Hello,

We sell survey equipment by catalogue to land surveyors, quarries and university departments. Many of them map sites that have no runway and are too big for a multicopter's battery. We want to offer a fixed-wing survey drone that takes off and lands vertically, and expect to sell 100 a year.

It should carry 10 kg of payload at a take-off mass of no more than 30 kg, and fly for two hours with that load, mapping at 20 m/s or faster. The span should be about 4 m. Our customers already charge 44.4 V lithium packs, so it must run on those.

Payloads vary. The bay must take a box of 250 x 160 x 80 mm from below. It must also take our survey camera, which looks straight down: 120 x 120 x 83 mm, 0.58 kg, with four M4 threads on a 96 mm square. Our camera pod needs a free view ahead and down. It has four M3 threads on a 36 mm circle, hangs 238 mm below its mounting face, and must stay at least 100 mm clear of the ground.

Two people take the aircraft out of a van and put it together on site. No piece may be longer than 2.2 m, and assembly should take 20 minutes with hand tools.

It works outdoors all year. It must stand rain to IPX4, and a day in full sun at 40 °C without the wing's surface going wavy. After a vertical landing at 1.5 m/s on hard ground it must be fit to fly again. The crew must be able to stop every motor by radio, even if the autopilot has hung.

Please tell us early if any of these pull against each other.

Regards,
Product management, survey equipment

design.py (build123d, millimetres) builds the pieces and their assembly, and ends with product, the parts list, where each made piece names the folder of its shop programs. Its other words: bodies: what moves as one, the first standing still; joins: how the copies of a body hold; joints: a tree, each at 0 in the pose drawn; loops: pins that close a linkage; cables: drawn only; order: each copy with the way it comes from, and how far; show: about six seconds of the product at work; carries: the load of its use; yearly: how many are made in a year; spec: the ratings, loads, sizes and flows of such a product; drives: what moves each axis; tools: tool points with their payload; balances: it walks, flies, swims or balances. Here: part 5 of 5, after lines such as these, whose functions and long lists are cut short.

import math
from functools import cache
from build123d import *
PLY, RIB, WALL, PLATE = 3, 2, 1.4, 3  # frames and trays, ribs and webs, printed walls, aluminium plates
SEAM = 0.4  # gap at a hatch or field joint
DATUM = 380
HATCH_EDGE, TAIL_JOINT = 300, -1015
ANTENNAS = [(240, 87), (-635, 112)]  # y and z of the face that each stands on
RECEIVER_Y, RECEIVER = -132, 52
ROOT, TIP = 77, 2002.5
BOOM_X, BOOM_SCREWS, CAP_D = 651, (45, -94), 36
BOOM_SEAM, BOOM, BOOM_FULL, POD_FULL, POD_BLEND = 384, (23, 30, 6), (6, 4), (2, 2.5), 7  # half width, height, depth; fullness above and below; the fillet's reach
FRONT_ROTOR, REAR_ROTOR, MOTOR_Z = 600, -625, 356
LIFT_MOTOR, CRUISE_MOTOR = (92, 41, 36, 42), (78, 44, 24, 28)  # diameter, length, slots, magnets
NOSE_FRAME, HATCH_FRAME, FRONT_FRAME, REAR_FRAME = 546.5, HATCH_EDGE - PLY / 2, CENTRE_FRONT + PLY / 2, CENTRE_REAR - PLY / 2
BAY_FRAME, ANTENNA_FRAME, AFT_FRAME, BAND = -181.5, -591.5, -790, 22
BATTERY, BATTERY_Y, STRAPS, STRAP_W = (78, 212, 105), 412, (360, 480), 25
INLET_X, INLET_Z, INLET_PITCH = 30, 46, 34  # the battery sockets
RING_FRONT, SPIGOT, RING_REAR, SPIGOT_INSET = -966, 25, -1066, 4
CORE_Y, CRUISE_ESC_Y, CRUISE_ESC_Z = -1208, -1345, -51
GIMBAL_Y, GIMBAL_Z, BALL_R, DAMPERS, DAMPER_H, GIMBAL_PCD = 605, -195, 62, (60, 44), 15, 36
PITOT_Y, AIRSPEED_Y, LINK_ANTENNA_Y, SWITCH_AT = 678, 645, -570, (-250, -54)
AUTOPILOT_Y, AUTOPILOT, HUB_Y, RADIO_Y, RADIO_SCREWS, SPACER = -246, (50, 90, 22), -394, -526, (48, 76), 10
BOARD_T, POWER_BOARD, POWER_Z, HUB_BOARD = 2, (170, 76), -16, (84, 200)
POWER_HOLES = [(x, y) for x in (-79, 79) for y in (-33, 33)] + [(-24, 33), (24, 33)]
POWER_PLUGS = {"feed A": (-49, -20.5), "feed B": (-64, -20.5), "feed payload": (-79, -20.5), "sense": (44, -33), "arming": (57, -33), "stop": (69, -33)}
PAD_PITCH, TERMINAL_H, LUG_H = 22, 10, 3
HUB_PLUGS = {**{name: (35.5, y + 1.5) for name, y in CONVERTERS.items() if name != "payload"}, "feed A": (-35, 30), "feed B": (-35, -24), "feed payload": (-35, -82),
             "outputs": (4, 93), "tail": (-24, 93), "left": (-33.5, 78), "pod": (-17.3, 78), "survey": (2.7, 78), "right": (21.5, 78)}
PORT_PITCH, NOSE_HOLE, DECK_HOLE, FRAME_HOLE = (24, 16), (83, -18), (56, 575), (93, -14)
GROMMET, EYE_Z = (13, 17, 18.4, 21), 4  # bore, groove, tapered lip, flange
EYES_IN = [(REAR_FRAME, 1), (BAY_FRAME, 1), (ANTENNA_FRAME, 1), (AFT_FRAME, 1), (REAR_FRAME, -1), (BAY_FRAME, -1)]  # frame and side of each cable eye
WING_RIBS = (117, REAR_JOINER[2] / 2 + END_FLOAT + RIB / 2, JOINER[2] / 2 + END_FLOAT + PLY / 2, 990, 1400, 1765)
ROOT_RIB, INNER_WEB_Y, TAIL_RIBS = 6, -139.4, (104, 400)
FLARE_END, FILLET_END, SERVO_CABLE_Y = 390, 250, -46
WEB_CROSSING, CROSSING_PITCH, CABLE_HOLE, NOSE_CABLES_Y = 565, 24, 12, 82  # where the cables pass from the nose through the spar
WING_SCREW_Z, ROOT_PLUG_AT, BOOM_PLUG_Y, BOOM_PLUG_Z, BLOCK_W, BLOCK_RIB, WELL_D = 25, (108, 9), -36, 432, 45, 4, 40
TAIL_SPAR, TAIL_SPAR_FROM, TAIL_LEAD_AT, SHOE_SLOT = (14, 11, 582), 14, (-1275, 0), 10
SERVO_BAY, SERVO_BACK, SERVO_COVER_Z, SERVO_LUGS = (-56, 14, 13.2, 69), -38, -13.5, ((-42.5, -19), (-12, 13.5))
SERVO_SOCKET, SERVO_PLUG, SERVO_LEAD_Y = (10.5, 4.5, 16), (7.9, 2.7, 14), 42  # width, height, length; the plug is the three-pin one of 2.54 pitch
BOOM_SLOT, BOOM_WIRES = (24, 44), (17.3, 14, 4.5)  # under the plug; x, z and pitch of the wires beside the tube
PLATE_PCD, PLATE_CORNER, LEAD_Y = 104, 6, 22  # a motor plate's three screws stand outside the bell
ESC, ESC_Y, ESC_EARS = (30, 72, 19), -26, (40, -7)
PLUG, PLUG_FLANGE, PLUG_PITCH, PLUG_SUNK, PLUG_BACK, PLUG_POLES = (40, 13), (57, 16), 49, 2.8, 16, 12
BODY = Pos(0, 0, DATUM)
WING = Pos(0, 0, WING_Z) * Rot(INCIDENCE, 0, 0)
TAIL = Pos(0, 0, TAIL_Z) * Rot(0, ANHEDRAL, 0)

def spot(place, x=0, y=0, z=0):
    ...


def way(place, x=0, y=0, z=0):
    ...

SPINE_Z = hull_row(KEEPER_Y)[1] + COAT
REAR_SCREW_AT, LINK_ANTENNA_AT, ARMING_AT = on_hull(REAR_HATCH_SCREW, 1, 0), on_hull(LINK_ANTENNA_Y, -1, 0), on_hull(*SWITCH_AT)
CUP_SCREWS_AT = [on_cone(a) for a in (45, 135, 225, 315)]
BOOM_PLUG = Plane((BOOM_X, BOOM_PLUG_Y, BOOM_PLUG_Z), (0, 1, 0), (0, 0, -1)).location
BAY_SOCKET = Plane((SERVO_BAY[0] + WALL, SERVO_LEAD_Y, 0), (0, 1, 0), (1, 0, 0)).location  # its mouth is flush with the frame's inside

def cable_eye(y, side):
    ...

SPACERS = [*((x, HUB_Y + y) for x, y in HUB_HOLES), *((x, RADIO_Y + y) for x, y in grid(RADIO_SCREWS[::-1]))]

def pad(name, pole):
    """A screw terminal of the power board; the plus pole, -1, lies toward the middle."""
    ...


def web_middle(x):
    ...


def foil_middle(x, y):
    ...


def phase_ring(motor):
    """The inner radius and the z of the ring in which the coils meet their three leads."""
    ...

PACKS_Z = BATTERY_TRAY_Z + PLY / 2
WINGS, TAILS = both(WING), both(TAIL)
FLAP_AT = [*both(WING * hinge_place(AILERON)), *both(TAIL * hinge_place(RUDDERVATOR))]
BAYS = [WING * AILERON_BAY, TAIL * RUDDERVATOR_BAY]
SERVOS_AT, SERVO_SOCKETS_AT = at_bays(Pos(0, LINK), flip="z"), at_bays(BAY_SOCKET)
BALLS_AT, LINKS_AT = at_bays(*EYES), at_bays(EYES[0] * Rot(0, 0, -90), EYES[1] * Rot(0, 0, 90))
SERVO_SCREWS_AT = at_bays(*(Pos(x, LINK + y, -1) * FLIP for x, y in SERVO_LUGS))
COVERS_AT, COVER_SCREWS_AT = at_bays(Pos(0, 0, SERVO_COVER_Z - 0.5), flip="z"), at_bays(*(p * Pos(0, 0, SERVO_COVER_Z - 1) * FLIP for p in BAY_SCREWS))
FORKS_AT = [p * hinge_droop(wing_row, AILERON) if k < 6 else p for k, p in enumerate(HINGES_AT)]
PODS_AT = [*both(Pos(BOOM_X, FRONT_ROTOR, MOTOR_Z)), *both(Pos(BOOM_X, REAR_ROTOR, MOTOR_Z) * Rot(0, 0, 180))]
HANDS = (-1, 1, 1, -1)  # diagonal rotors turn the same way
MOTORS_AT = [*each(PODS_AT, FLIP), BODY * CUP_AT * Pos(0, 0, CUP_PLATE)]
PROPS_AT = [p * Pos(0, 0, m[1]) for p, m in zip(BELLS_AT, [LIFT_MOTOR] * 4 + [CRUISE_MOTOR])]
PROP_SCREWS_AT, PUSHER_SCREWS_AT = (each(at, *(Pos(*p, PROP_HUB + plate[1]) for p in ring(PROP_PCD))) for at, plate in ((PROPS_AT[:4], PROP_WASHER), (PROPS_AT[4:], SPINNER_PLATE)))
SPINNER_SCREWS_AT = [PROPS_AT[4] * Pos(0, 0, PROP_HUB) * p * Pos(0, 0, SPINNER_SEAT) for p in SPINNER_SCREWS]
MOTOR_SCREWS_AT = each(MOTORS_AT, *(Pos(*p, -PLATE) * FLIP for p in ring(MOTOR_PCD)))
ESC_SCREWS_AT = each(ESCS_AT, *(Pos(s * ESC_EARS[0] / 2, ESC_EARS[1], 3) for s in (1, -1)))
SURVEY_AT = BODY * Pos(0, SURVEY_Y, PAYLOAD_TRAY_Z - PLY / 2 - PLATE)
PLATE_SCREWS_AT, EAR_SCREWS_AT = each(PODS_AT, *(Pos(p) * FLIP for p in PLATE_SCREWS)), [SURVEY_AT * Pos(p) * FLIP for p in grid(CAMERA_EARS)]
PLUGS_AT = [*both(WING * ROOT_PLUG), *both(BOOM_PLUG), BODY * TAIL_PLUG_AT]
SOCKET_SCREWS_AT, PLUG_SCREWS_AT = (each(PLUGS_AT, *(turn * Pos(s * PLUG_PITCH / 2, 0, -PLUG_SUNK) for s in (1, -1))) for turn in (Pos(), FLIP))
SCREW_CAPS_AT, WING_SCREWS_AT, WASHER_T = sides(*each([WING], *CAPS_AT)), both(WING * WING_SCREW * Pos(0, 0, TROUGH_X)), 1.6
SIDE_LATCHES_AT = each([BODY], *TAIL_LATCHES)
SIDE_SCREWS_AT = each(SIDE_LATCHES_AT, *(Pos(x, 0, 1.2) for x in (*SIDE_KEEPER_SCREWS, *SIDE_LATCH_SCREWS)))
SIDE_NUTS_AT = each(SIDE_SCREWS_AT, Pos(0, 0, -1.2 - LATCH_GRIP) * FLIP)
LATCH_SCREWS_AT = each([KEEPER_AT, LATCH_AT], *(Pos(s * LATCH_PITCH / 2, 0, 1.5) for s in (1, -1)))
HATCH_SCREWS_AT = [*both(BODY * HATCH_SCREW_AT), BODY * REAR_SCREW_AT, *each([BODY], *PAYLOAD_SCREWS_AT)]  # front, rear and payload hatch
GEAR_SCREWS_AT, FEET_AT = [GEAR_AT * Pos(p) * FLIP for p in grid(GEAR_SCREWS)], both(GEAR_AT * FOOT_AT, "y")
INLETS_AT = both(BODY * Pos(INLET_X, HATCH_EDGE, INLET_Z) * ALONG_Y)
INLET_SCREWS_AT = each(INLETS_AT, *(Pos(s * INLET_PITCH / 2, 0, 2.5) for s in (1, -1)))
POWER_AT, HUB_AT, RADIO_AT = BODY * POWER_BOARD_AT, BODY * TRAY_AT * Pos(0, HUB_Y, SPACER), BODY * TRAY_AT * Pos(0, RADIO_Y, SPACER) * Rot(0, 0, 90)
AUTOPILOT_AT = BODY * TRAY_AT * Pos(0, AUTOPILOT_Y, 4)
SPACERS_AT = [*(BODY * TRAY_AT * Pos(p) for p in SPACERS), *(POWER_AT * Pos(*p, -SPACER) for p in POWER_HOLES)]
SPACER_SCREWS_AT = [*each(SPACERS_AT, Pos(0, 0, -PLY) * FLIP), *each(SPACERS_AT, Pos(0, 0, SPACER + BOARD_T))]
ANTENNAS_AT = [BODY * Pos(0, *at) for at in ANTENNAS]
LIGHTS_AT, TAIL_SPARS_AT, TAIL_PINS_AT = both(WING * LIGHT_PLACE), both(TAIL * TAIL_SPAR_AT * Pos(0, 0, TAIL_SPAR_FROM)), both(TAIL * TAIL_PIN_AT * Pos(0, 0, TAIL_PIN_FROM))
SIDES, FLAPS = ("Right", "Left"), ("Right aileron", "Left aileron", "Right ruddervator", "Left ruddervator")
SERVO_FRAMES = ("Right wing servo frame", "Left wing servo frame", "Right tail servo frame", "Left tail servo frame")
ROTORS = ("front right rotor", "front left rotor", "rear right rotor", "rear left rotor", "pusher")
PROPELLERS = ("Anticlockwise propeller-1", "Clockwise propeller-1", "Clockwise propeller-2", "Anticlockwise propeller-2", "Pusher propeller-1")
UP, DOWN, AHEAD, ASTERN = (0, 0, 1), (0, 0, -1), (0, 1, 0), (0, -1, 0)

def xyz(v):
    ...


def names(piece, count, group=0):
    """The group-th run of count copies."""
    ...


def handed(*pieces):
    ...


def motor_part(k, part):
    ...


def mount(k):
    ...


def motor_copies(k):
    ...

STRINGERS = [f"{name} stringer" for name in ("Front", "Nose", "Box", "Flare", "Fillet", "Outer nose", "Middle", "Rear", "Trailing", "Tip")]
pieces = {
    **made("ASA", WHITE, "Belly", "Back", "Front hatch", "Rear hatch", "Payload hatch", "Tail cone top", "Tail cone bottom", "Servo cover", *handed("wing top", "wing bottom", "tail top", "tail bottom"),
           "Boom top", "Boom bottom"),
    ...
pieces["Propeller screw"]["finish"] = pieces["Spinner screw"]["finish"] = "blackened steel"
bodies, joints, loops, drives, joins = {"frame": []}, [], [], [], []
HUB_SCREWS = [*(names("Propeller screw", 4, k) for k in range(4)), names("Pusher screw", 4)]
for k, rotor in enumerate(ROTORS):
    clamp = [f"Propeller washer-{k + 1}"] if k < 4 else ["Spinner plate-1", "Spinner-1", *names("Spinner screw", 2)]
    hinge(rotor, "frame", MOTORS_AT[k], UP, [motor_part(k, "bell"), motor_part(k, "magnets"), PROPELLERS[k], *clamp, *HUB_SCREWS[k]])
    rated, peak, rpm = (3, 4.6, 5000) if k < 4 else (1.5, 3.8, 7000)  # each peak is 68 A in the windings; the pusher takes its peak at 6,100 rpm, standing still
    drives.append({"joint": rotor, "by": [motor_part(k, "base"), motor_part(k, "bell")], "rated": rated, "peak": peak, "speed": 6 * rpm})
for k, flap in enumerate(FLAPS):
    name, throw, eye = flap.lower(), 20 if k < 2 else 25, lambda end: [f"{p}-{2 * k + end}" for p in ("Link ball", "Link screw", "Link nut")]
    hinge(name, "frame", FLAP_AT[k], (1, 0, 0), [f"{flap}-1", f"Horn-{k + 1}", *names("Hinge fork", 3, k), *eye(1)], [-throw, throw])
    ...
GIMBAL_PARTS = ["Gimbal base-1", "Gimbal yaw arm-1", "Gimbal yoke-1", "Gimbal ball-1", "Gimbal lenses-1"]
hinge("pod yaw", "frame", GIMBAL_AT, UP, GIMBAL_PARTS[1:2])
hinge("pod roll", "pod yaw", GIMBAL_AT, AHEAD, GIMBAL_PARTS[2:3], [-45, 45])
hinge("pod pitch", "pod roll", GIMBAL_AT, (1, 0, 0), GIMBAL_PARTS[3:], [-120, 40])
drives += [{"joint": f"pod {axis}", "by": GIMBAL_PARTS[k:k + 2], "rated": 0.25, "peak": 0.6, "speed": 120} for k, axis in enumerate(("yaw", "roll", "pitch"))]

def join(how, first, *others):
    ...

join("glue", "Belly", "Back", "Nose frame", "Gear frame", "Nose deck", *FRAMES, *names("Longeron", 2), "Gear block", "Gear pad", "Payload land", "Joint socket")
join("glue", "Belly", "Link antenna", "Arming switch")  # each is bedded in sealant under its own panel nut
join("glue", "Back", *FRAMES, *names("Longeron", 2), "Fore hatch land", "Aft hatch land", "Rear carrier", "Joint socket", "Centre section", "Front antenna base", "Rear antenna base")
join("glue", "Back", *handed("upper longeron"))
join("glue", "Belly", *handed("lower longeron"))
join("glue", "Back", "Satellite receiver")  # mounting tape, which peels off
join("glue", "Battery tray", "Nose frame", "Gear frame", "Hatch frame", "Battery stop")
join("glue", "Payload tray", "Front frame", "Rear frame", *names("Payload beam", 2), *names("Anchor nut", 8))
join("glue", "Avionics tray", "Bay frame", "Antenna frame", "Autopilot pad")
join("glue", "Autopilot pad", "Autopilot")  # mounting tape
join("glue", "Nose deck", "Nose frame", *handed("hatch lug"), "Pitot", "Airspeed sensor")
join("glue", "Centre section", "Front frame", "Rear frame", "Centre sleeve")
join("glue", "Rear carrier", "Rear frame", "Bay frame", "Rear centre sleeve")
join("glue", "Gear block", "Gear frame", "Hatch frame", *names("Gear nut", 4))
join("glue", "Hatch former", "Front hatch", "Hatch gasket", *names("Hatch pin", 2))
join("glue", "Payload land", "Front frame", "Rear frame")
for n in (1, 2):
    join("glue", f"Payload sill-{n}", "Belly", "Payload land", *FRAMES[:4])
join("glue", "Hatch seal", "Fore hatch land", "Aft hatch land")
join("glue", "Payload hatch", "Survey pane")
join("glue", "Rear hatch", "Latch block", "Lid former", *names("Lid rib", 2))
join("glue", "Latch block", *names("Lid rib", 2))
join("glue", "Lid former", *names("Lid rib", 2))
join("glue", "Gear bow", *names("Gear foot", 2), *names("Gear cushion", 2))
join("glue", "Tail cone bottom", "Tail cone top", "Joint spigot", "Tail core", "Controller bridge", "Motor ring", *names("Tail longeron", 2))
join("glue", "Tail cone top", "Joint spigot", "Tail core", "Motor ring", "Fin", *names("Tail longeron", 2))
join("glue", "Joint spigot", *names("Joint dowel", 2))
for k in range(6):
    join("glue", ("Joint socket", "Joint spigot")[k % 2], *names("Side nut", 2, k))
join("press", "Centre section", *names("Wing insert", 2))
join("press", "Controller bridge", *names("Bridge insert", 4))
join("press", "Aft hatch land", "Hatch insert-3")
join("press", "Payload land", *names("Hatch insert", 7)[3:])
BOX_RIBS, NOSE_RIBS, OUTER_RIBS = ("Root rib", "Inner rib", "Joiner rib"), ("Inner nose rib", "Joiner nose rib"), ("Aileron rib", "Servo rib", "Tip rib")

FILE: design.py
for k, side in enumerate(SIDES):
    n = k + 1
    own = lambda *pieces: [f"{p}-{n}" for p in pieces]
    on_skins = [*own(*NOSE_RIBS, *OUTER_RIBS, *(p for p in STRINGERS if p != "Box stringer"), "Aileron web", "Wing nose strip"), f"{side} root block", f"{side} boom block"]
    on_liners = [*own(*BOX_RIBS, "Box stringer", "Inner web"), f"{side} sleeve cradle", f"{side} boom block"]
    join("glue", f"{side} wing bottom", f"{side} wing top", f"{side} bottom liner", *on_skins, f"Spar cap-{n}", ("Green light", "Red light")[k])
    join("glue", f"{side} wing top", f"{side} top liner", *on_skins, f"Spar cap-{n + 2}", f"{side} wing servo frame")
    join("glue", f"{side} bottom liner", *on_liners, f"Spar cap-{n}")
    join("glue", f"{side} top liner", *on_liners, f"Spar cap-{n + 2}")
    join("glue", f"Spar web-{n}", f"Spar cap-{n}", f"Spar cap-{n + 2}", *own(*BOX_RIBS[1:], *NOSE_RIBS, *OUTER_RIBS), *(f"{side} {p}" for p in ("root block", "sleeve cradle", "boom block")))
    join("glue", f"Inner web-{n}", *own(*BOX_RIBS), f"{side} boom block")
    join("glue", f"Root rib-{n}", f"{side} root block")
    join("glue", f"Joiner rib-{n}", f"{side} sleeve cradle", f"Main buffer-{n}")
    join("glue", f"Sleeve stop-{n}", f"Rear buffer-{n}")
    join("glue", f"Wing sleeve-{n}", f"{side} root block", f"Root rib-{n}", f"Inner rib-{n}", f"{side} sleeve cradle")
    join("glue", f"Rear wing sleeve-{n}", f"Root rib-{n}", f"Inner web-{n}", f"Sleeve stop-{n}")
    join("glue", f"{side} boom block", *names("Boom bush", 2, k), *names("Boom washer", 2, k))  # only so that they stay with the wing
    join("press", f"{side} boom block", *names("Screw cap", 2, k))
    join("glue", f"Aileron web-{n}", *names("Hinge leg", 3, k), *names("Hinge block", 3, k))
    inner = own("Tail root rib", "Tail rib", "Ruddervator web", "Tail nose strip")
    join("glue", f"{side} tail bottom", f"{side} tail top", *inner, f"{side} tail shoe")
    join("glue", f"{side} tail top", *inner, f"{side} tail servo frame", f"{side} tail shoe")
    join("glue", f"Tail spar-{n}", "Tail core", f"Tail root rib-{n}", f"Tail rib-{n}", f"{side} tail shoe")
    join("glue", f"Tail pin-{n}", "Tail core", f"Tail root rib-{n}")
    join("glue", f"Tail longeron-{n}", "Tail core")
    join("glue", f"Ruddervator web-{n}", *names("Hinge leg", 3, k + 2), *names("Hinge block", 3, k + 2))
    on_tube = [*names("Boom yoke", 2, k), *names("Boom former", 4, k), mount(k), mount(k + 2)]
    join("glue", f"Boom tube-{n}", *on_tube)
    join("glue", f"Boom top-{n}", f"Boom bottom-{n}", *on_tube)
    join("glue", f"Boom bottom-{n}", *on_tube)
    join("glue", f"{side} saddle", f"Boom top-{n}", *names("Boom yoke", 2, k))
    join("press", f"{side} hatch lug", f"Hatch insert-{n}")  # melted in
    join("press", f"Battery plug-{n}", f"Battery socket-{n}")  # its sprung contacts hold it, and a hand pulls it out
    join("tie", f"Strap-{n}", "Battery tray", *names("Battery", 2))  # drawn tight through its buckle, and closed by hook and loop
for k in range(4):
    join("glue", FLAPS[k], f"Horn-{k + 1}", *names("Hinge fork", 3, k))
    join("glue", f"Pushrod-{k + 1}", *names("Ball link", 2, k))  # screwed in, and thread-locked once its length is set
    join("press", mount(k), *names("Mount insert", 3, k))  # melted in
    join("press", f"Boom yoke-{k + 1}", f"Boom insert-{k + 1}")  # melted in
    join("glue", f"Servo socket-{k + 1}", SERVO_FRAMES[k])
    join("press", f"Servo plug-{k + 1}", f"Servo socket-{k + 1}")  # its contacts hold it, and a hand pulls it out
for n in range(1, 13):
    join("glue", f"Hinge block-{n}", f"Hinge leg-{n}")
# The glue on these screws is thread-locker, which a key undoes; the other screws in metal threads have a locking patch or a self-locking nut
for k in range(5):
    join("glue", motor_part(k, "base"), *names("Motor screw", 4, k))
    join("glue", motor_part(k, "bell"), *HUB_SCREWS[k])
    join("glue", f"Motor plate-{k + 1}" if k < 4 else "Controller sink", *names("Controller screw", 2, k))
join("glue", "Motor cup", *names("Cup screw", 4))
join("glue", "Spinner plate", *names("Spinner screw", 2))


# The order of assembly

def put(copies, direction=None, travel=60, **more):
    copies = [c if c[-1].isdigit() or c[0] == "@" else f"{c}-1" for c in ([copies] if isinstance(copies, str) else copies)]
    return [{"put": copies, **({"from": xyz(direction), "travel": travel} if direction is not None else {}), **more}]


def along(piece, places, first, count=1, travel=25, sense=1):
    """Copies that come in along their own z, such as screws; those that are parallel share a step."""
    ways = {}
    for k in range(first, first + count):
        ways.setdefault(tuple(xyz(way(places[k], z=sense))), []).append(f"{piece}-{k + 1}")
    return [step for direction, copies in ways.items() for step in put(copies, direction, travel)]


def group(name, *steps):
    return [{"group": name, "steps": [step for some in steps for step in some]}]


def socket_steps(k):
    return [*along("Socket", PLUGS_AT, k), *along("Socket screw", SOCKET_SCREWS_AT, 2 * k, 2)]


def plug_steps(k):
    return [*along("Plug", PLUGS_AT, k, sense=-1), *along("Plug screw", PLUG_SCREWS_AT, 2 * k, 2)]


def web_steps(k, web):
    return group(f"{FLAPS[k]} web", put(web), put(names("Hinge block", 3, k), way(FLAP_AT[k], y=-1), 10))


def servo_frame_steps(k):
    return group(f"{FLAPS[k]} servo frame", put(SERVO_FRAMES[k]), along("Servo socket", SERVO_SOCKETS_AT, k, sense=-1))


def flap_steps(k):
    """Hinges a control surface, and fits its servo and linkage."""
    at, name, n = FLAP_AT[k], FLAPS[k].lower(), k + 1
    under, out = way(at, z=-1), way(BALLS_AT[2 * k], z=1)
    eyes = [put([f"Ball link-{e}", f"Link ball-{e}"], way(at, y=s), 15) for e, s in ((2 * k + 1, -1), (2 * k + 2, 1))]
    return [*group(name, put(FLAPS[k]), *(put([f"Hinge leg-{h + 1}", f"Hinge fork-{h + 1}"], way(FORKS_AT[h], y=1), 30) for h in range(3 * k, 3 * k + 3)), put(f"Horn-{n}", under, 20)),
            *put(f"@{name}", way(at, y=-1), 100), *put([f"Servo-{n}", f"Servo arm-{n}"], under, 40), *along("Servo screw", SERVO_SCREWS_AT, 2 * k, 2),
            *put(f"Servo plug-{n}", path=[xyz(way(SERVO_SOCKETS_AT[k], z=10)), xyz(under * 30)]), *put(f"Servo cover-{n}", under, 30), *along("Cover screw", COVER_SCREWS_AT, 4 * k, 4),
            *group(f"{name} pushrod", put(f"Pushrod-{n}"), *eyes), *put(f"@{name} pushrod", under, 30),
            *put(names("Link screw", 2, k), out, 20), *put(names("Link nut", 2, k), -out, 10)]


def wing_steps(k):
    """The harness is threaded, and soldered to its sockets and the light, before the upper cap and skin go on."""
    side, n, up, inward = SIDES[k], k + 1, way(WING, z=1), (2 * k - 1, 0, 0)
    own = lambda *pieces: [f"{p}-{n}" for p in pieces]
    return [*group(f"{side} root", put(f"{side} root block"), plug_steps(k)),
            *group(f"{side} hardpoint", put(f"{side} boom block"), put(names("Boom washer", 2, k), UP, 50), socket_steps(k + 2)),
            *web_steps(k, f"Aileron web-{n}"), *servo_frame_steps(k),
            *group(f"{side} wing", put(f"{side} wing bottom"), put(f"{side} bottom liner", up), put(f"Wing nose strip-{n}", path=[xyz(way(WING, y=-3)), xyz(up * 60)]),
                   *(put(p, up) for p in own("Spar cap", "Spar web", "Inner web")), put(own(*STRINGERS), up), put(own(*BOX_RIBS, *NOSE_RIBS, *OUTER_RIBS), up),
                   *(put(p, up) for p in (f"{side} sleeve cradle", f"@{side} hardpoint", f"@{FLAPS[k]} web", f"@{FLAPS[k]} servo frame", f"@{side} root")),
                   put(f"Wing sleeve-{n}", inward, 440), put(f"Rear wing sleeve-{n}", inward, 180), put(f"Sleeve stop-{n}", (1 - 2 * k, 0, 0), 10), put(own("Main buffer", "Rear buffer"), inward, 440),
                   put(("Green light", "Red light")[k], way(LIGHTS_AT[k], z=1), 20),
                   put(f"Spar cap-{n + 2}", up), put(f"{side} top liner", up), put(f"{side} wing top", up), put(names("Boom bush", 2, k), DOWN, 20), flap_steps(k))]


def panel_steps(k):
    """The servo's lead is laid, and its socket bonded in, before the upper skin goes on."""
    side, n, up, out = SIDES[k], k + 1, way(TAILS[k], z=1), way(TAIL_SPARS_AT[k], z=1)
    return [*group(f"{side} tail frame", put(f"Tail spar-{n}"), put(f"Tail root rib-{n}", -out, 120), put(f"Tail rib-{n}", out, 220), put(f"{side} tail shoe", out, 40)),
            *web_steps(k + 2, f"Ruddervator web-{n}"), *servo_frame_steps(k + 2),
            *group(f"{side} tail panel", put(f"{side} tail bottom"), put(f"Tail nose strip-{n}", path=[xyz(way(TAIL, y=-3)), xyz(up * 60)]),
                   *(put(p, up) for p in (f"@{side} tail frame", f"@{FLAPS[k + 2]} web", f"@{FLAPS[k + 2]} servo frame", f"{side} tail top")), flap_steps(k + 2))]

def boom_steps(k):
    """Yokes, formers and mounts are bonded to the tube in a jig, and the wires laid beside it, before the skins go on."""
    side, n, steps, drives = SIDES[k], k + 1, [], []
    for r, out, (formers, yoke) in ((k, AHEAD, ((2, 1), 1)), (k + 2, ASTERN, ((3, 4), 2))):
        steps += [*group(f"{ROTORS[r]} yoke", put(f"Boom yoke-{2 * k + yoke}"), put(f"Boom insert-{2 * k + yoke}", UP, 20)), *put(f"@{ROTORS[r]} yoke", out, 570),
                  *(step for f in formers for step in put(f"Boom former-{4 * k + f}", out, 400)),
                  *group(f"{ROTORS[r]} mount", put(mount(r)), put(names("Mount insert", 3, r), DOWN, 15)), *put(f"@{ROTORS[r]} mount", out, 70)]
        drives += [*group(f"{ROTORS[r]} drive", put(f"Motor plate-{r + 1}"), put(motor_copies(r), DOWN), along("Motor screw", MOTOR_SCREWS_AT, 4 * r, 4),
                          put(f"Controller-{r + 1}", UP), along("Controller screw", ESC_SCREWS_AT, 2 * r, 2)),
                   *put(f"@{ROTORS[r]} drive", DOWN, 80), *along("Plate screw", PLATE_SCREWS_AT, 3 * r, 3, 50)]
    return group(f"{side} boom", put(f"Boom tube-{n}"), steps, put(f"Boom top-{n}", UP), put(f"Boom bottom-{n}", DOWN), put(f"{side} saddle", UP), plug_steps(k + 2), drives)


RIGHT, LEFT, ON_TRAY, ON_FRAME = (1, 0, 0), (-1, 0, 0), len(SPACERS), len(POWER_HOLES)
order = [
    *group("gear block", put("Gear block"), put(names("Gear nut", 4), UP, 40)),
    *group("front frame", put("Front frame"), along("Spacer", SPACERS_AT, ON_TRAY, ON_FRAME), along("Spacer screw", SPACER_SCREWS_AT, ON_TRAY, ON_FRAME)),
    *group("payload land", put("Payload land"), along("Hatch insert", HATCH_SCREWS_AT, 3, 4)),
    *group("aft land", put("Aft hatch land"), along("Hatch insert", HATCH_SCREWS_AT, 2)),
    *group("hatch frame", put("Hatch frame"), along("Battery socket", INLETS_AT, 0, 2), along("Inlet screw", INLET_SCREWS_AT, 0, 4), put(names("Inlet nut", 4), ASTERN, 15)),
    *group("avionics tray", put("Avionics tray"), along("Spacer", SPACERS_AT, 0, ON_TRAY), along("Spacer screw", SPACER_SCREWS_AT, 0, ON_TRAY)),
    *group("battery tray", put("Battery tray"), put("Battery stop", UP, 20)),
    *group("payload tray", put("Payload tray"), put([*names("Payload beam", 2), *names("Anchor nut", 8)], UP, 30)),
    *group("bays", put("@front frame"), *(put(p, ASTERN, 30) for p in ("@payload tray", "Rear frame", "Rear carrier", "Bay frame", "@avionics tray", "Antenna frame"))),
    *group("skeleton", put("Nose deck"), put("Nose frame", ASTERN, 30), put("@battery tray", ASTERN, 30), put("Gear frame", DOWN, 90), *(put(p, ASTERN, 30) for p in ("@gear block", "@hatch frame")),
           put("Longeron-1", RIGHT), put("@bays", LEFT, 30), put("Aft frame", LEFT, 30), put("Longeron-2", LEFT), put("Payload sill-1", RIGHT, 30), put("Payload sill-2", LEFT, 30),
           put(names("Grommet", len(EYES_IN)), ASTERN, 10)),
    *group("gimbal mount", put("Gimbal plate"), put(names("Damper", 4), UP, 20)),
    *group("deck", put("@skeleton"), put("@gimbal mount", DOWN, 30), put(names("Damper screw", 4), UP, 20)),
    *group("joint socket", put("Joint socket"), *(along("Side nut", SIDE_NUTS_AT, 4 * k, 2, 8) for k in range(3)), socket_steps(4)),
    *group("back", put("Back"), put("Fore hatch land", DOWN, 120), put("@aft land", DOWN, 120), put(handed("upper longeron"), DOWN, 120), put(["Front antenna base", "Rear antenna base"], UP), put(names("Heading antenna", 2), UP), put(names("Antenna nut", 2), DOWN, 40)),
    *group("centre section", put("Centre section"), put("Centre sleeve", RIGHT, 170), along("Wing insert", WING_SCREWS_AT, 0, 2), socket_steps(0), socket_steps(1)),
    *put("Belly"), *put(handed("lower longeron"), UP, 140), *put("@payload land", UP, 160), *put("@deck", UP, 260), *put("@joint socket", UP, 150),
    *put("Link antenna", way(LINK_ANTENNA_AT, z=1), 30), *put("Arming switch", way(ARMING_AT, z=1), 30), *put("Pitot", DOWN, 70), *put("Airspeed sensor", UP, 30),
    *(step for k, side in enumerate(SIDES) for step in (*group(f"{side} lug", put(f"{side} hatch lug"), along("Hatch insert", HATCH_SCREWS_AT, k)), *put(f"@{side} lug", UP, 30))),
    *put("@back", UP, 160), *put("@centre section", UP, 100), *put("Rear centre sleeve", RIGHT, 210), *put("Satellite receiver", UP, 30), *put("Hatch keeper", UP, 20), *along("Latch screw", LATCH_SCREWS_AT, 0, 2),
    *(step for k in range(3) for step in (*along("Side keeper", SIDE_LATCHES_AT, k), *along("Side screw", SIDE_SCREWS_AT, 4 * k, 2))),
    *put("Autopilot pad", UP, 170), *put(["Hub board", "Radio", "Autopilot"], UP, 170), *along("Spacer screw", SPACER_SCREWS_AT, len(SPACERS_AT), ON_TRAY),  # through the rear hatch
    # The power board goes in, and comes out, through the battery bay and the hatch frame's window, where a straight driver reaches its screws and terminals
    *put("Power board", path=[[0, 150, 0], [0, 0, 140]]), *along("Spacer screw", SPACER_SCREWS_AT, len(SPACERS_AT) + ON_TRAY, ON_FRAME, 90),
    *put("Gear pad", DOWN, 30), *group("gear", put("Gear bow"), *(put(f"Gear foot-{k + 1}", way(at, x=1), 90) for k, at in enumerate(FEET_AT)), put(names("Gear cushion", 2), UP, 15)), *put("@gear", DOWN, 30), *along("Gear screw", GEAR_SCREWS_AT, 0, 4, 40),
    # Tail section
    *panel_steps(0), *panel_steps(1),
    *group("controller bridge", put("Controller bridge"), put(names("Bridge insert", 4), DOWN, 15)),
    *group("cruise controller", put("Controller sink"), put("Controller-5", UP, 30), along("Controller screw", ESC_SCREWS_AT, 8, 2)),
    *group("joint spigot", put("Joint spigot"), *(along("Side nut", SIDE_NUTS_AT, 4 * k + 2, 2, 8) for k in range(3)), put(names("Joint dowel", 2), AHEAD, 20), plug_steps(4)),
    *group("cruise drive", put("Motor cup"), put(motor_copies(4), ASTERN), along("Motor screw", MOTOR_SCREWS_AT, 16, 4)),
    *group("tail core", put("Tail core"), put("Tail longeron-1", RIGHT, 20), put("Tail longeron-2", LEFT, 20)),
    *group("tail section", put("Tail cone bottom"), *(put(p, UP, 140) for p in ("@joint spigot", "@tail core", "Motor ring")), along("Tail pin", TAIL_PINS_AT, 0, 2, 60),
           *(put(f"@{side} tail panel", way(TAIL_SPARS_AT[k], z=1), 120) for k, side in enumerate(SIDES)),
           put("Tail cone top", UP, 140), put("Fin", UP, 140),  # the cone is closed once the panels' leads are laid to the plug
           put("@controller bridge", DOWN, 30), put("@cruise controller", DOWN, 40), put(names("Bridge screw", 4), DOWN, 30),
           put("@cruise drive", ASTERN, 40), along("Cup screw", CUP_SCREWS_AT, 0, 4)),
    *put("@tail section", ASTERN, 60),
    *(step for k in range(3) for step in (*along("Side latch", SIDE_LATCHES_AT, k), *along("Side screw", SIDE_SCREWS_AT, 4 * k + 2, 2))),
    # Wings and booms
    *put("Main joiner", RIGHT, 620), *put("Rear joiner", RIGHT, 360),
    *(step for k, side in enumerate(SIDES) for step in (
        *wing_steps(k), *put(f"@{side} wing", (RIGHT, LEFT)[k], 450), *put(f"Wing washer-{k + 1}", path=[[(1 - 2 * k) * 5, 0, 0], xyz(way(WING, z=40))]),
        *put(f"Wing screw-{k + 1}", path=[[(1 - 2 * k) * 41, 0, 0], xyz(way(WING, z=40))]),
        *boom_steps(k), *put(f"@{side} boom", DOWN, 50), *put(names("Boom screw", 2, k), UP, 70), *along("Screw cap", SCREW_CAPS_AT, 2 * k, 2))),
    # Payload, batteries, hatches and propellers
    *group("survey payload", put("Survey camera"), put("Camera plate", UP, 20), put(names("Camera screw", 4), UP, 20)),
    *put("@survey payload", DOWN, 110), *along("Ear screw", EAR_SCREWS_AT, 0, 4, 120), *group("payload hatch", put("Payload hatch"), put("Survey pane", UP, 20)), *put("@payload hatch", DOWN, 30), *along("Hatch screw", HATCH_SCREWS_AT, 3, 4),
    *put(GIMBAL_PARTS, DOWN, 90), *put(names("Gimbal screw", 4), UP, 40),
    *put("Battery-1", UP, 170), *put("Battery-2", UP, 170), *put("Strap-1", in_place="tied"), *put("Strap-2", in_place="tied"), *along("Battery plug", INLETS_AT, 0, 2, 12),
    *group("front hatch", put("Front hatch"), put("Hatch former", DOWN, 90), put(names("Hatch pin", 2), ASTERN, 15), put("Hatch gasket", ASTERN, 15)),
    *put("@front hatch", path=[[0, 12, 0], [0, 0, 120]]), *along("Hatch screw", HATCH_SCREWS_AT, 0, 2),
    *group("rear hatch", put("Rear hatch"), put(["Latch block", "Lid former"], DOWN, 30), put(names("Lid rib", 2), DOWN, 30)), *put("Hatch seal", UP, 20), *put("@rear hatch", UP, 40), *along("Hatch screw", HATCH_SCREWS_AT, 2),
    *put(["Hatch latch", "Hatch latch wing"], path=[[0, -10, 0.01], [0, 0, 20]]), *along("Latch screw", LATCH_SCREWS_AT, 2, 2),
    *(step for k in range(4) for step in (*put(PROPELLERS[k], DOWN, 30), *along("Propeller washer", PROPS_AT, k), *along("Propeller screw", PROP_SCREWS_AT, 4 * k, 4))),
    *(step for copies in (PROPELLERS[4], "Spinner plate", HUB_SCREWS[4], "Spinner") for step in put(copies, ASTERN, 30)), *along("Spinner screw", SPINNER_SCREWS_AT, 0, 2),
]



def lead(d, colour, points):
    """Straight runs between the points, with bends of a little over three diameters' radius."""
    runs = [(b - a).normalized() for a, b in zip(points, points[1:])]
    through = [(points[0], runs[0])]
    for corner, before, after in zip(points[1:], runs, runs[1:]):
        back = max(3.15 * d * math.tan(math.radians(before.get_angle(after)) / 2), 2)
        through += [(corner - before * back, before), (corner + after * back, after)]
    return {"d": d, "finish": f"{colour} rubber", "through": [["frame", xyz(p), xyz(v)] for p, v in (*through, (points[-1], runs[-1]))]}


def via(place, *points):
    return [spot(place, *p) for p in points]


def twice(d, colour, points):
    return [lead(d, colour, [Vector(s * p.X, p.Y, p.Z) for p in points]) for s in (1, -1)]


def from_hub(name, z):
    """From a plug of the hub board straight up to the height z of the fuselage's frame."""
    foot = spot(HUB_AT, *HUB_PLUGS[name], BOARD_T)
    return [foot, Vector(foot.X, foot.Y, DATUM + z)]


def from_pad(name, pole):
    """A ring lug lies flat on its terminal; its wire rises, and turns aft over the power board's edge."""
    lug = spot(POWER_AT, *pad(name, pole), BOARD_T + TERMINAL_H + LUG_H)
    return [lug, Vector(lug.X, lug.Y, DATUM + OVER_BOARD), Vector(lug.X, FRONT_FRAME - 20, DATUM + OVER_BOARD)]


def from_plug(name, x):
    """From a plug of the power board up in front of it, and aft over its edge at x."""
    foot, turn = via(POWER_AT, (*POWER_PLUGS[name], BOARD_T), (*POWER_PLUGS[name], 36))
    return [foot, turn, Vector(x, turn.Y, DATUM + OVER_BOARD), Vector(x, FRONT_FRAME - 20, DATUM + OVER_BOARD)]


def eyes(side, frames, dx, dz):
    """Through the grommets of these frames, from the front; dx and dz are the cable's place in their bore."""
    return via(BODY, *((cable_eye(y, side)[0] + dx, y + dy, EYE_Z + dz) for y in frames for dy in (15, -15)))


def to_autopilot(column, row, z):
    port = spot(AUTOPILOT_AT, column * PORT_PITCH[0] / 2, row * PORT_PITCH[1], AUTOPILOT[2] - 3)
    return [Vector(port.X, port.Y, DATUM + z), port]


def to_root_socket(lane, x, z):
    back = spot(PLUGS_AT[0], lane * PLUG_POLES, 0, -PLUG_BACK)
    return [Vector(x, back.Y, DATUM + z), Vector(x, back.Y, back.Z), back]


def along_wing(lane, shift, z):
    """From the root plug along the nose, and back through stringer and spar web, shift from the middle hole, to the boom block."""
    y, x, run = ROOT_PLUG_AT[0] + lane * PLUG_POLES, WEB_CROSSING + shift, NOSE_CABLES_Y + 10 * lane
    return via(WING, (ROOT + PLUG_BACK + SEAM / 2, y, ROOT_PLUG_AT[1]), (125, y, ROOT_PLUG_AT[1]), (WING_RIBS[1] - 25, run, 6.5),
               (x, run, 6.5), (x, BOOM_PLUG_Y + lane * PLUG_POLES, z))


def to_boom_socket(lane):
    back = spot(BOOM_PLUG, lane * PLUG_POLES, 0, -PLUG_BACK)
    return [back + Vector(-35, 0, 17.2), back + Vector(0, 0, 17.2), back]


def along_boom(end, lane):
    """From the boom's plug, beside the tube, into the front (end 1) or rear pod, and down to the controller."""
    x, z, pitch = BOOM_WIRES
    y, z, drop = BOOM_PLUG_Y + lane * PLUG_POLES, BOOM_SEAM + z + pitch * lane * end, 7 * lane * end - 2
    return [*via(Pos(BOOM_X), (4 * end, y, BOOM_PLUG_Z - PLUG_BACK), (x * end, y + 16 * end, BOOM_SEAM + 22), (x * end, y + 40 * end, z)),
            *via(PODS_AT[1 - end], (x, drop, z - MOTOR_Z), (12, drop, PLATE + ESC[2]))]


def to_cruise_controller(x):
    front = CRUISE_ESC_Y + ESC[1] / 2
    return [(x, CORE_Y + 30, 42), (x, CORE_Y - 20, 42), (x, front + 30, CRUISE_LEADS_Z), (x, front, CRUISE_LEADS_Z)]


def to_servo(bay):
    return via(bay * BAY_SOCKET, (0, 0, -SERVO_SOCKET[2] - 15), (0, 0, -SERVO_SOCKET[2]))


# Supply: two 12S packs of 25 Ah in parallel, 44.4 V, each through its own protection board, fuse and anti-spark plug to the power board.
#   The drives' bus, behind the power board's main switch, 300 A at most:
#     44.4 V, 110 A in the hover and 240 A for seconds: power board > wing socket > boom socket > four 80 A controllers > lift motors;
#     44.4 V, 20 A in the cruise and 60 A in transition: power board > tail socket > 80 A controller > cruise motor.
#   Three feeds from behind the shunts and ahead of the switch, 44.4 V, 2 A at most, each with its own 5 A blade fuse and lead to the hub board, whose eight converters give
#     feed A: 5 V, 1 A to the autopilot; 7.4 V, 5 A each to the right aileron's and the left ruddervator's servo, which stall at 3.3 A;
#     feed B: the same to the autopilot's second inlet, the left aileron's and the right ruddervator's servo; it flies on either feed;
#     feed A or B, through two diodes and a 1 A fuse: 12 V, 0.7 A to the radio alone;
#     payload feed: 12 V, 5 A to camera pod, survey camera and each wing's light, every branch behind its own resettable fuse.
#   From the autopilot, 5 V: satellite receiver, heading antennas and airspeed sensor.
# The autopilot's outputs reach controllers, servos and cameras through the hub board; the pod answers on its serial pair, and the survey camera reports each exposure.
# The pod's video goes by Ethernet to the radio. The power board's sense lead gives the autopilot volts and amps.
# The controllers read the rotors' angles from the windings; servos and pod have their own encoders and drivers. Nothing has a brake.
# Stop: a latch on the power board drives the main switch. Only turning the arming switch on the flank from off to on sets it, and an open lead or contact leaves it as it is.
# The switch's off contact, the radio's stop output and plugging in the packs each reset it without any software: the main switch then opens in 20 us, and all five controllers stay dead until it is armed anew.
# The switch's second pole tells the autopilot. The battery plugs part the whole supply.
# Each voltage has its own family of plugs, and each lead on a board its own number of ways; only the three feeds, and the autopilot's two inlets, are alike, and may be swapped.
# The heavy wires end in ring lugs on the power board, and in bullet plugs with a hand's length of slack at the controllers; they and the servos' own leads are drawn taut and plain
POLES, TRUNK, BRANCH, PHASE, LOOM, SERVO_LEAD, THIN = ((-1, "red"), (1, "black")), 5.4, 4.5, 4.5, 3.5, 3, 2.2  # a servo's lead has three cores of 20 AWG
PACK_TOP, TAIL_PLUG_Y, CRUISE_LEADS_Z, OVER_BOARD = PACKS_Z + BATTERY[2], TAIL_JOINT + SPIGOT, CRUISE_ESC_Z + 12, 31
EYE_FRAMES = [y for y, side in EYES_IN if side > 0]
cables = []
for pole, colour in POLES:
    x, pack_x = INLET_X + 5.5 * pole, BATTERY[0] / 2 + 5.5 * pole
    cables += [
        *twice(6.5, colour, via(BODY, (pack_x, BATTERY_Y - 10, PACK_TOP + 8), (pack_x, 384, PACK_TOP + 8), (x, 348, INLET_Z), (x, HATCH_EDGE + 30, INLET_Z))),
        *twice(6.5, colour, [spot(POWER_AT, *pad("pack 1", pole), BOARD_T + TERMINAL_H + LUG_H + 1), *via(BODY, (x, 262, INLET_Z), (x, HATCH_EDGE - 14, INLET_Z))]),
        *twice(TRUNK, colour, [*from_pad("right", pole), *to_root_socket(pole, 31 + 8 * pole, OVER_BOARD)]),
        *twice(TRUNK, colour, [*along_wing(pole, pole * CROSSING_PITCH, 9), *to_boom_socket(pole)]),
        *(c for end in (1, -1) for c in twice(BRANCH, colour, along_boom(end, pole))),
        lead(TRUNK, colour, [*from_pad("tail", pole), spot(BODY, 8 - 4 * pole, 130, 5), *eyes(1, EYE_FRAMES, -3.1 * pole, 0),
                             *via(BODY, (-PLUG_POLES * pole, -900, -8), (-PLUG_POLES * pole, -945, 0), (-PLUG_POLES * pole, TAIL_PLUG_Y + PLUG_BACK, 0))]),
        lead(TRUNK, colour, via(BODY, (-PLUG_POLES * pole, TAIL_PLUG_Y - PLUG_BACK, 0), (-PLUG_POLES * pole, -1040, 0), *to_cruise_controller(-8 * pole))),
        lead(3, "grey", via(BODY, (1.8 * pole, PITOT_Y, 4), (1.8 * pole, PITOT_Y, 14), (4 * pole, AIRSPEED_Y + 11, 14)))]  # the pitot's hoses
PHASE_R, PHASE_Z = phase_ring(CRUISE_MOTOR)
for lane, colour in ((-1, "red"), (0, "yellow"), (1, "blue")):
    into_motor = [(r * lane, y, r * (1 - abs(lane))) for r, y in ((LEAD_Y, -1462), (LEAD_Y, spot(MOTORS_AT[4]).Y), (PHASE_R, spot(MOTORS_AT[4], z=PHASE_Z).Y))]
    cables += [
        *(lead(PHASE, colour, via(at, *((5 * lane, y, z) for y, z in ((-7, PLATE + ESC[2]), (-7, 38), (LEAD_Y, 38), (LEAD_Y, 0))))) for at in PODS_AT),
        lead(PHASE, colour, via(BODY, (8 * lane, CRUISE_ESC_Y - ESC[1] / 2, CRUISE_LEADS_Z), (8 * lane, CRUISE_ESC_Y - ESC[1] / 2 - 14, CRUISE_LEADS_Z), *into_motor))]
left = lambda points: [Vector(-p.X, p.Y, p.Z) for p in points]
cables += [
    # The three feeds
    *(lead(3, "red", [*from_plug(name, x), *via(BODY, (x, y, z), (lane, 20, z), (lane, BAY_FRAME - 20, z)), *from_hub(name, z)[::-1]])
      for name, x, y, lane, z in (("feed A", 55, 178, -24, 19), ("feed B", 78, 150, -42, 23), ("feed payload", 83, 150, -54, 27))),
    # Looms to wings, booms and tail
    lead(LOOM, "grey", [*from_hub("right", 14), spot(BODY, 31, -140, 14), *to_root_socket(0, 31, 14)]),
    lead(LOOM, "grey", [*from_hub("left", 10), spot(BODY, -31, -140, 10), *left(to_root_socket(0, 31, 10))]),
    lead(SERVO_LEAD, "orange", [*from_hub("right aileron", 8), spot(BODY, 44, -140, 15), *to_root_socket(-0.45, 44, 15)]),
    lead(SERVO_LEAD, "orange", [*from_hub("left aileron", 46), *via(BODY, (-20, -130, 34), (-20, -60, 34)), *left(to_root_socket(-0.45, 44, 34))]),
    *twice(LOOM, "grey", [*along_wing(0, 0, 9), *to_boom_socket(0)]),
    *(c for end in (1, -1) for c in twice(THIN, "grey", along_boom(end, 0))),
    *twice(SERVO_LEAD, "orange", [*along_wing(-0.45, -3.6, 7), *via(WING, (BOOM_X + 8, BOOM_PLUG_Y - 6, 7), (BOOM_X + 45, SERVO_CABLE_Y, 5),
                                                                    (WING_RIBS[3] + 20, SERVO_CABLE_Y, foil_middle(WING_RIBS[3], SERVO_CABLE_Y))), *to_servo(BAYS[0])]),
    *twice(THIN, "white", [*along_wing(0.45, 3.3, 7), *via(WING, (BOOM_X + 6, BOOM_PLUG_Y + 6, 7), (BOOM_X + 19, BOOM_PLUG_Y + 14, 7), *((x, -15, web_middle(x)) for x in WING_RIBS[3::2])), spot(LIGHTS_AT[0], 0, -6, -6.5)]),
    *(lead(d, colour, [*from_hub(name, z), *via(BODY, (x, -560, z), (x, -900, z), (x, -945, end), (x, TAIL_PLUG_Y + PLUG_BACK, end))])
      for name, d, colour, x, z, end in (("tail", THIN, "grey", 0, 24, 2), ("right ruddervator", SERVO_LEAD, "orange", 4, 14, -3), ("left ruddervator", SERVO_LEAD, "orange", -4, 20, -3))),
    lead(THIN, "grey", via(BODY, (0, TAIL_PLUG_Y - PLUG_BACK, 2), (0, -1040, 2), *to_cruise_controller(0))),
    *twice(SERVO_LEAD, "orange", [*via(BODY, (4, TAIL_PLUG_Y - PLUG_BACK, -3), (4, -1040, -3), (12, CORE_Y + 30, -32), (12, CORE_Y - 14, -32), (30, -1250, -8)),
                                  *via(TAIL, (40, TAIL_LEAD_AT[0], 0), (TAIL_RIBS[0] + 10, TAIL_LEAD_AT[0], 0)), *to_servo(BAYS[1])]),
    *(c for bay in BAYS for c in twice(2.5, "orange", [spot(bay * BAY_SOCKET, z=SERVO_PLUG[2] - 8.9), spot(bay, SERVO_BACK, SERVO_LEAD_Y)])),  # each servo's own lead, to its plug
    # Avionics
    lead(2.5, "grey", [*from_hub("power A", -3), *to_autopilot(1, -2, -3)]),
    lead(2.5, "grey", [*from_hub("power B", 2), spot(BODY, -8, -345, 2), *to_autopilot(-1, -2, 2)]),
    lead(LOOM, "grey", [*from_hub("outputs", 6), *to_autopilot(1, -1, 6)]),
    lead(THIN, "grey", [*from_plug("sense", -55), *via(BODY, (-55, 175, 18), (-12, 140, 14), (-12, 60, 14), (-10, -130, 2)), *to_autopilot(-1, 2, 2)]),
    lead(2.5, "grey", [*from_hub("radio", 5), *via(RADIO_AT, (20, -26, 29), (20, -26, 19))]),
    lead(2.5, "grey", [*via(RADIO_AT, (20, 12, 19), (20, 12, 54)), *to_autopilot(-1, -1, 29)]),
    lead(THIN, "grey", [*via(BODY * ARMING_AT, (-2, 0, -18), (-2, 0, -59)), *via(BODY, (42, AUTOPILOT_Y, 2)), *to_autopilot(1, 0, 2)]),
    lead(2.5, "grey", [*via(BODY, (0, RECEIVER_Y + 12, SPINE_Z), (0, RECEIVER_Y + 12, 42)), *to_autopilot(1, 1, 42)]),
    lead(2.5, "brown", [*via(ANTENNAS_AT[0], (0, 0, -14)), *via(BODY, (0, ANTENNAS[0][0], 33), (0, 100, 33)), *to_autopilot(1, 2, 33)]),
    lead(2.5, "brown", [*via(ANTENNAS_AT[1], (0, 0, -14)), *via(BODY, (0, ANTENNAS[1][0], 36)), *to_autopilot(-1, 0, 36)]),
    lead(2.5, "brown", [*via(BODY * LINK_ANTENNA_AT, (0, 0, -10), (0, 0, -22)), *via(RADIO_AT, (LINK_ANTENNA_Y - RADIO_Y, 0, 12), (-5 - RADIO_SCREWS[0] / 2, 0, 12))]),
    lead(THIN, "grey", [*via(BODY, (10, AIRSPEED_Y - 11, 10), (10, 615, 10), (*DECK_HOLE, 10), (*DECK_HOLE, NOSE_HOLE[1]), (NOSE_HOLE[0], NOSE_FRAME + 10, NOSE_HOLE[1]),
                             (86, 500, NOSE_HOLE[1]), (FRAME_HOLE[0], 280, FRAME_HOLE[1]), (FRAME_HOLE[0], 200, FRAME_HOLE[1])),
                        *eyes(1, EYE_FRAMES[:2], 0, -4.6), *via(BODY, (50, -226, -3), (-2, -226, -3)), *to_autopilot(-1, 1, -3)]),
    # The two stop leads
    lead(THIN, "yellow", [*from_plug("arming", -78), *via(BODY, (-78, 170, 12), (-50, 130, 8), (20, 90, 9.5), (72, -50, 9.5)), *eyes(1, EYE_FRAMES[:2], 0, 4.6), spot(BODY, 56, -225, 10), *via(BODY * ARMING_AT, (2, 0, -56), (2, 0, -18))]),
    lead(THIN, "yellow", [*from_plug("stop", -83), *via(BODY, (-73, 100, OVER_BOARD), (-64, -230, OVER_BOARD)), *via(RADIO_AT, (20, 30, 56), (20, 30, 19))]),
    # Payload: the pod's supply and serial pair, its Ethernet, and the survey camera's lead
    *(lead(LOOM, colour, [*start, *eyes(-1, EYE_FRAMES[:2], -2.4, dz)[::-1],
                          *via(BODY, (-FRAME_HOLE[0], 190, FRAME_HOLE[1] + dz), (-FRAME_HOLE[0], 280, FRAME_HOLE[1] + dz), (-86, 500, NOSE_HOLE[1] + dz), (-NOSE_HOLE[0], NOSE_FRAME + 10, NOSE_HOLE[1] + dz),
                               (-58, GIMBAL_Y, -32 + dz), (-27, GIMBAL_Y, -32 + dz))])
      for colour, dz, start in (("grey", 2, [*from_hub("pod", 14), spot(BODY, -68, -290, 12)]), ("blue", -2, [*via(RADIO_AT, (20, 22, 19), (20, 22, 32)), *via(BODY, (-58, -440, 4), (-74, -290, 2))]))),
    lead(LOOM, "grey", [*from_hub("survey", -4), spot(BODY, -52, -300, 0), *eyes(-1, EYE_FRAMES[:2], 2.4, 0)[::-1], *via(SURVEY_AT, (-18, -14, 27), (-18, -14, 0))])]


def rotors_at(lift, cruise):
    return {**{name: hand * lift for name, hand in zip(ROTORS, HANDS)}, "pusher": cruise}


def controls(roll, pitch):
    return {"right aileron": roll, "left aileron": -roll, "right ruddervator": pitch, "left ruddervator": pitch}

product = {
    "name": "VTOL fixed-wing survey drone", "yearly": 100, "balances": True,
    "pieces": pieces, "bodies": bodies, "joins": joins, "joints": joints, "loops": loops, "drives": drives, "cables": cables, "order": order,
    # The bay takes a box of 280 x 180 x 90 straight up through its hatch, and a load may reach 110 lower with the hatch off; the 10 kg include whatever cameras it flies with
    "tools": [{"on": "Payload tray-1", "at": xyz(SURVEY_AT.position), "payload_kg": 10}],
    "carries": [{"on": ["Payload tray-1"], "newtons": 100}],
    "show": [
        {"move": rotors_at(1080, 0), "seconds": 1.2, "steady": True},
        {"move": {**rotors_at(2160, 1080), **controls(20, 25), "pod pitch": -45}, "seconds": 1.2, "steady": True},
        {"move": {"pusher": 2160, **controls(-20, -25), "pod yaw": 120, "pod roll": 30, "pod pitch": -90}, "seconds": 1.2, "steady": True},
        {"move": {"pusher": 3240, **controls(10, 10), "pod yaw": 250, "pod roll": -30, "pod pitch": -30}, "seconds": 1.2, "steady": True},
        {"move": {**rotors_at(3240, 3600), **controls(0, 0), "pod yaw": 360, "pod roll": 0, "pod pitch": 0}, "seconds": 1.2, "steady": True}],
    # 30 kg at take-off less 10 kg of payload, plus the camera pod and the survey camera that are drawn
    "spec": {"size": [4005, None, 552], "grams": 21700, "volts": 44.4, "run_hours": 2},  # the length overall depends on how the rotors stand
}
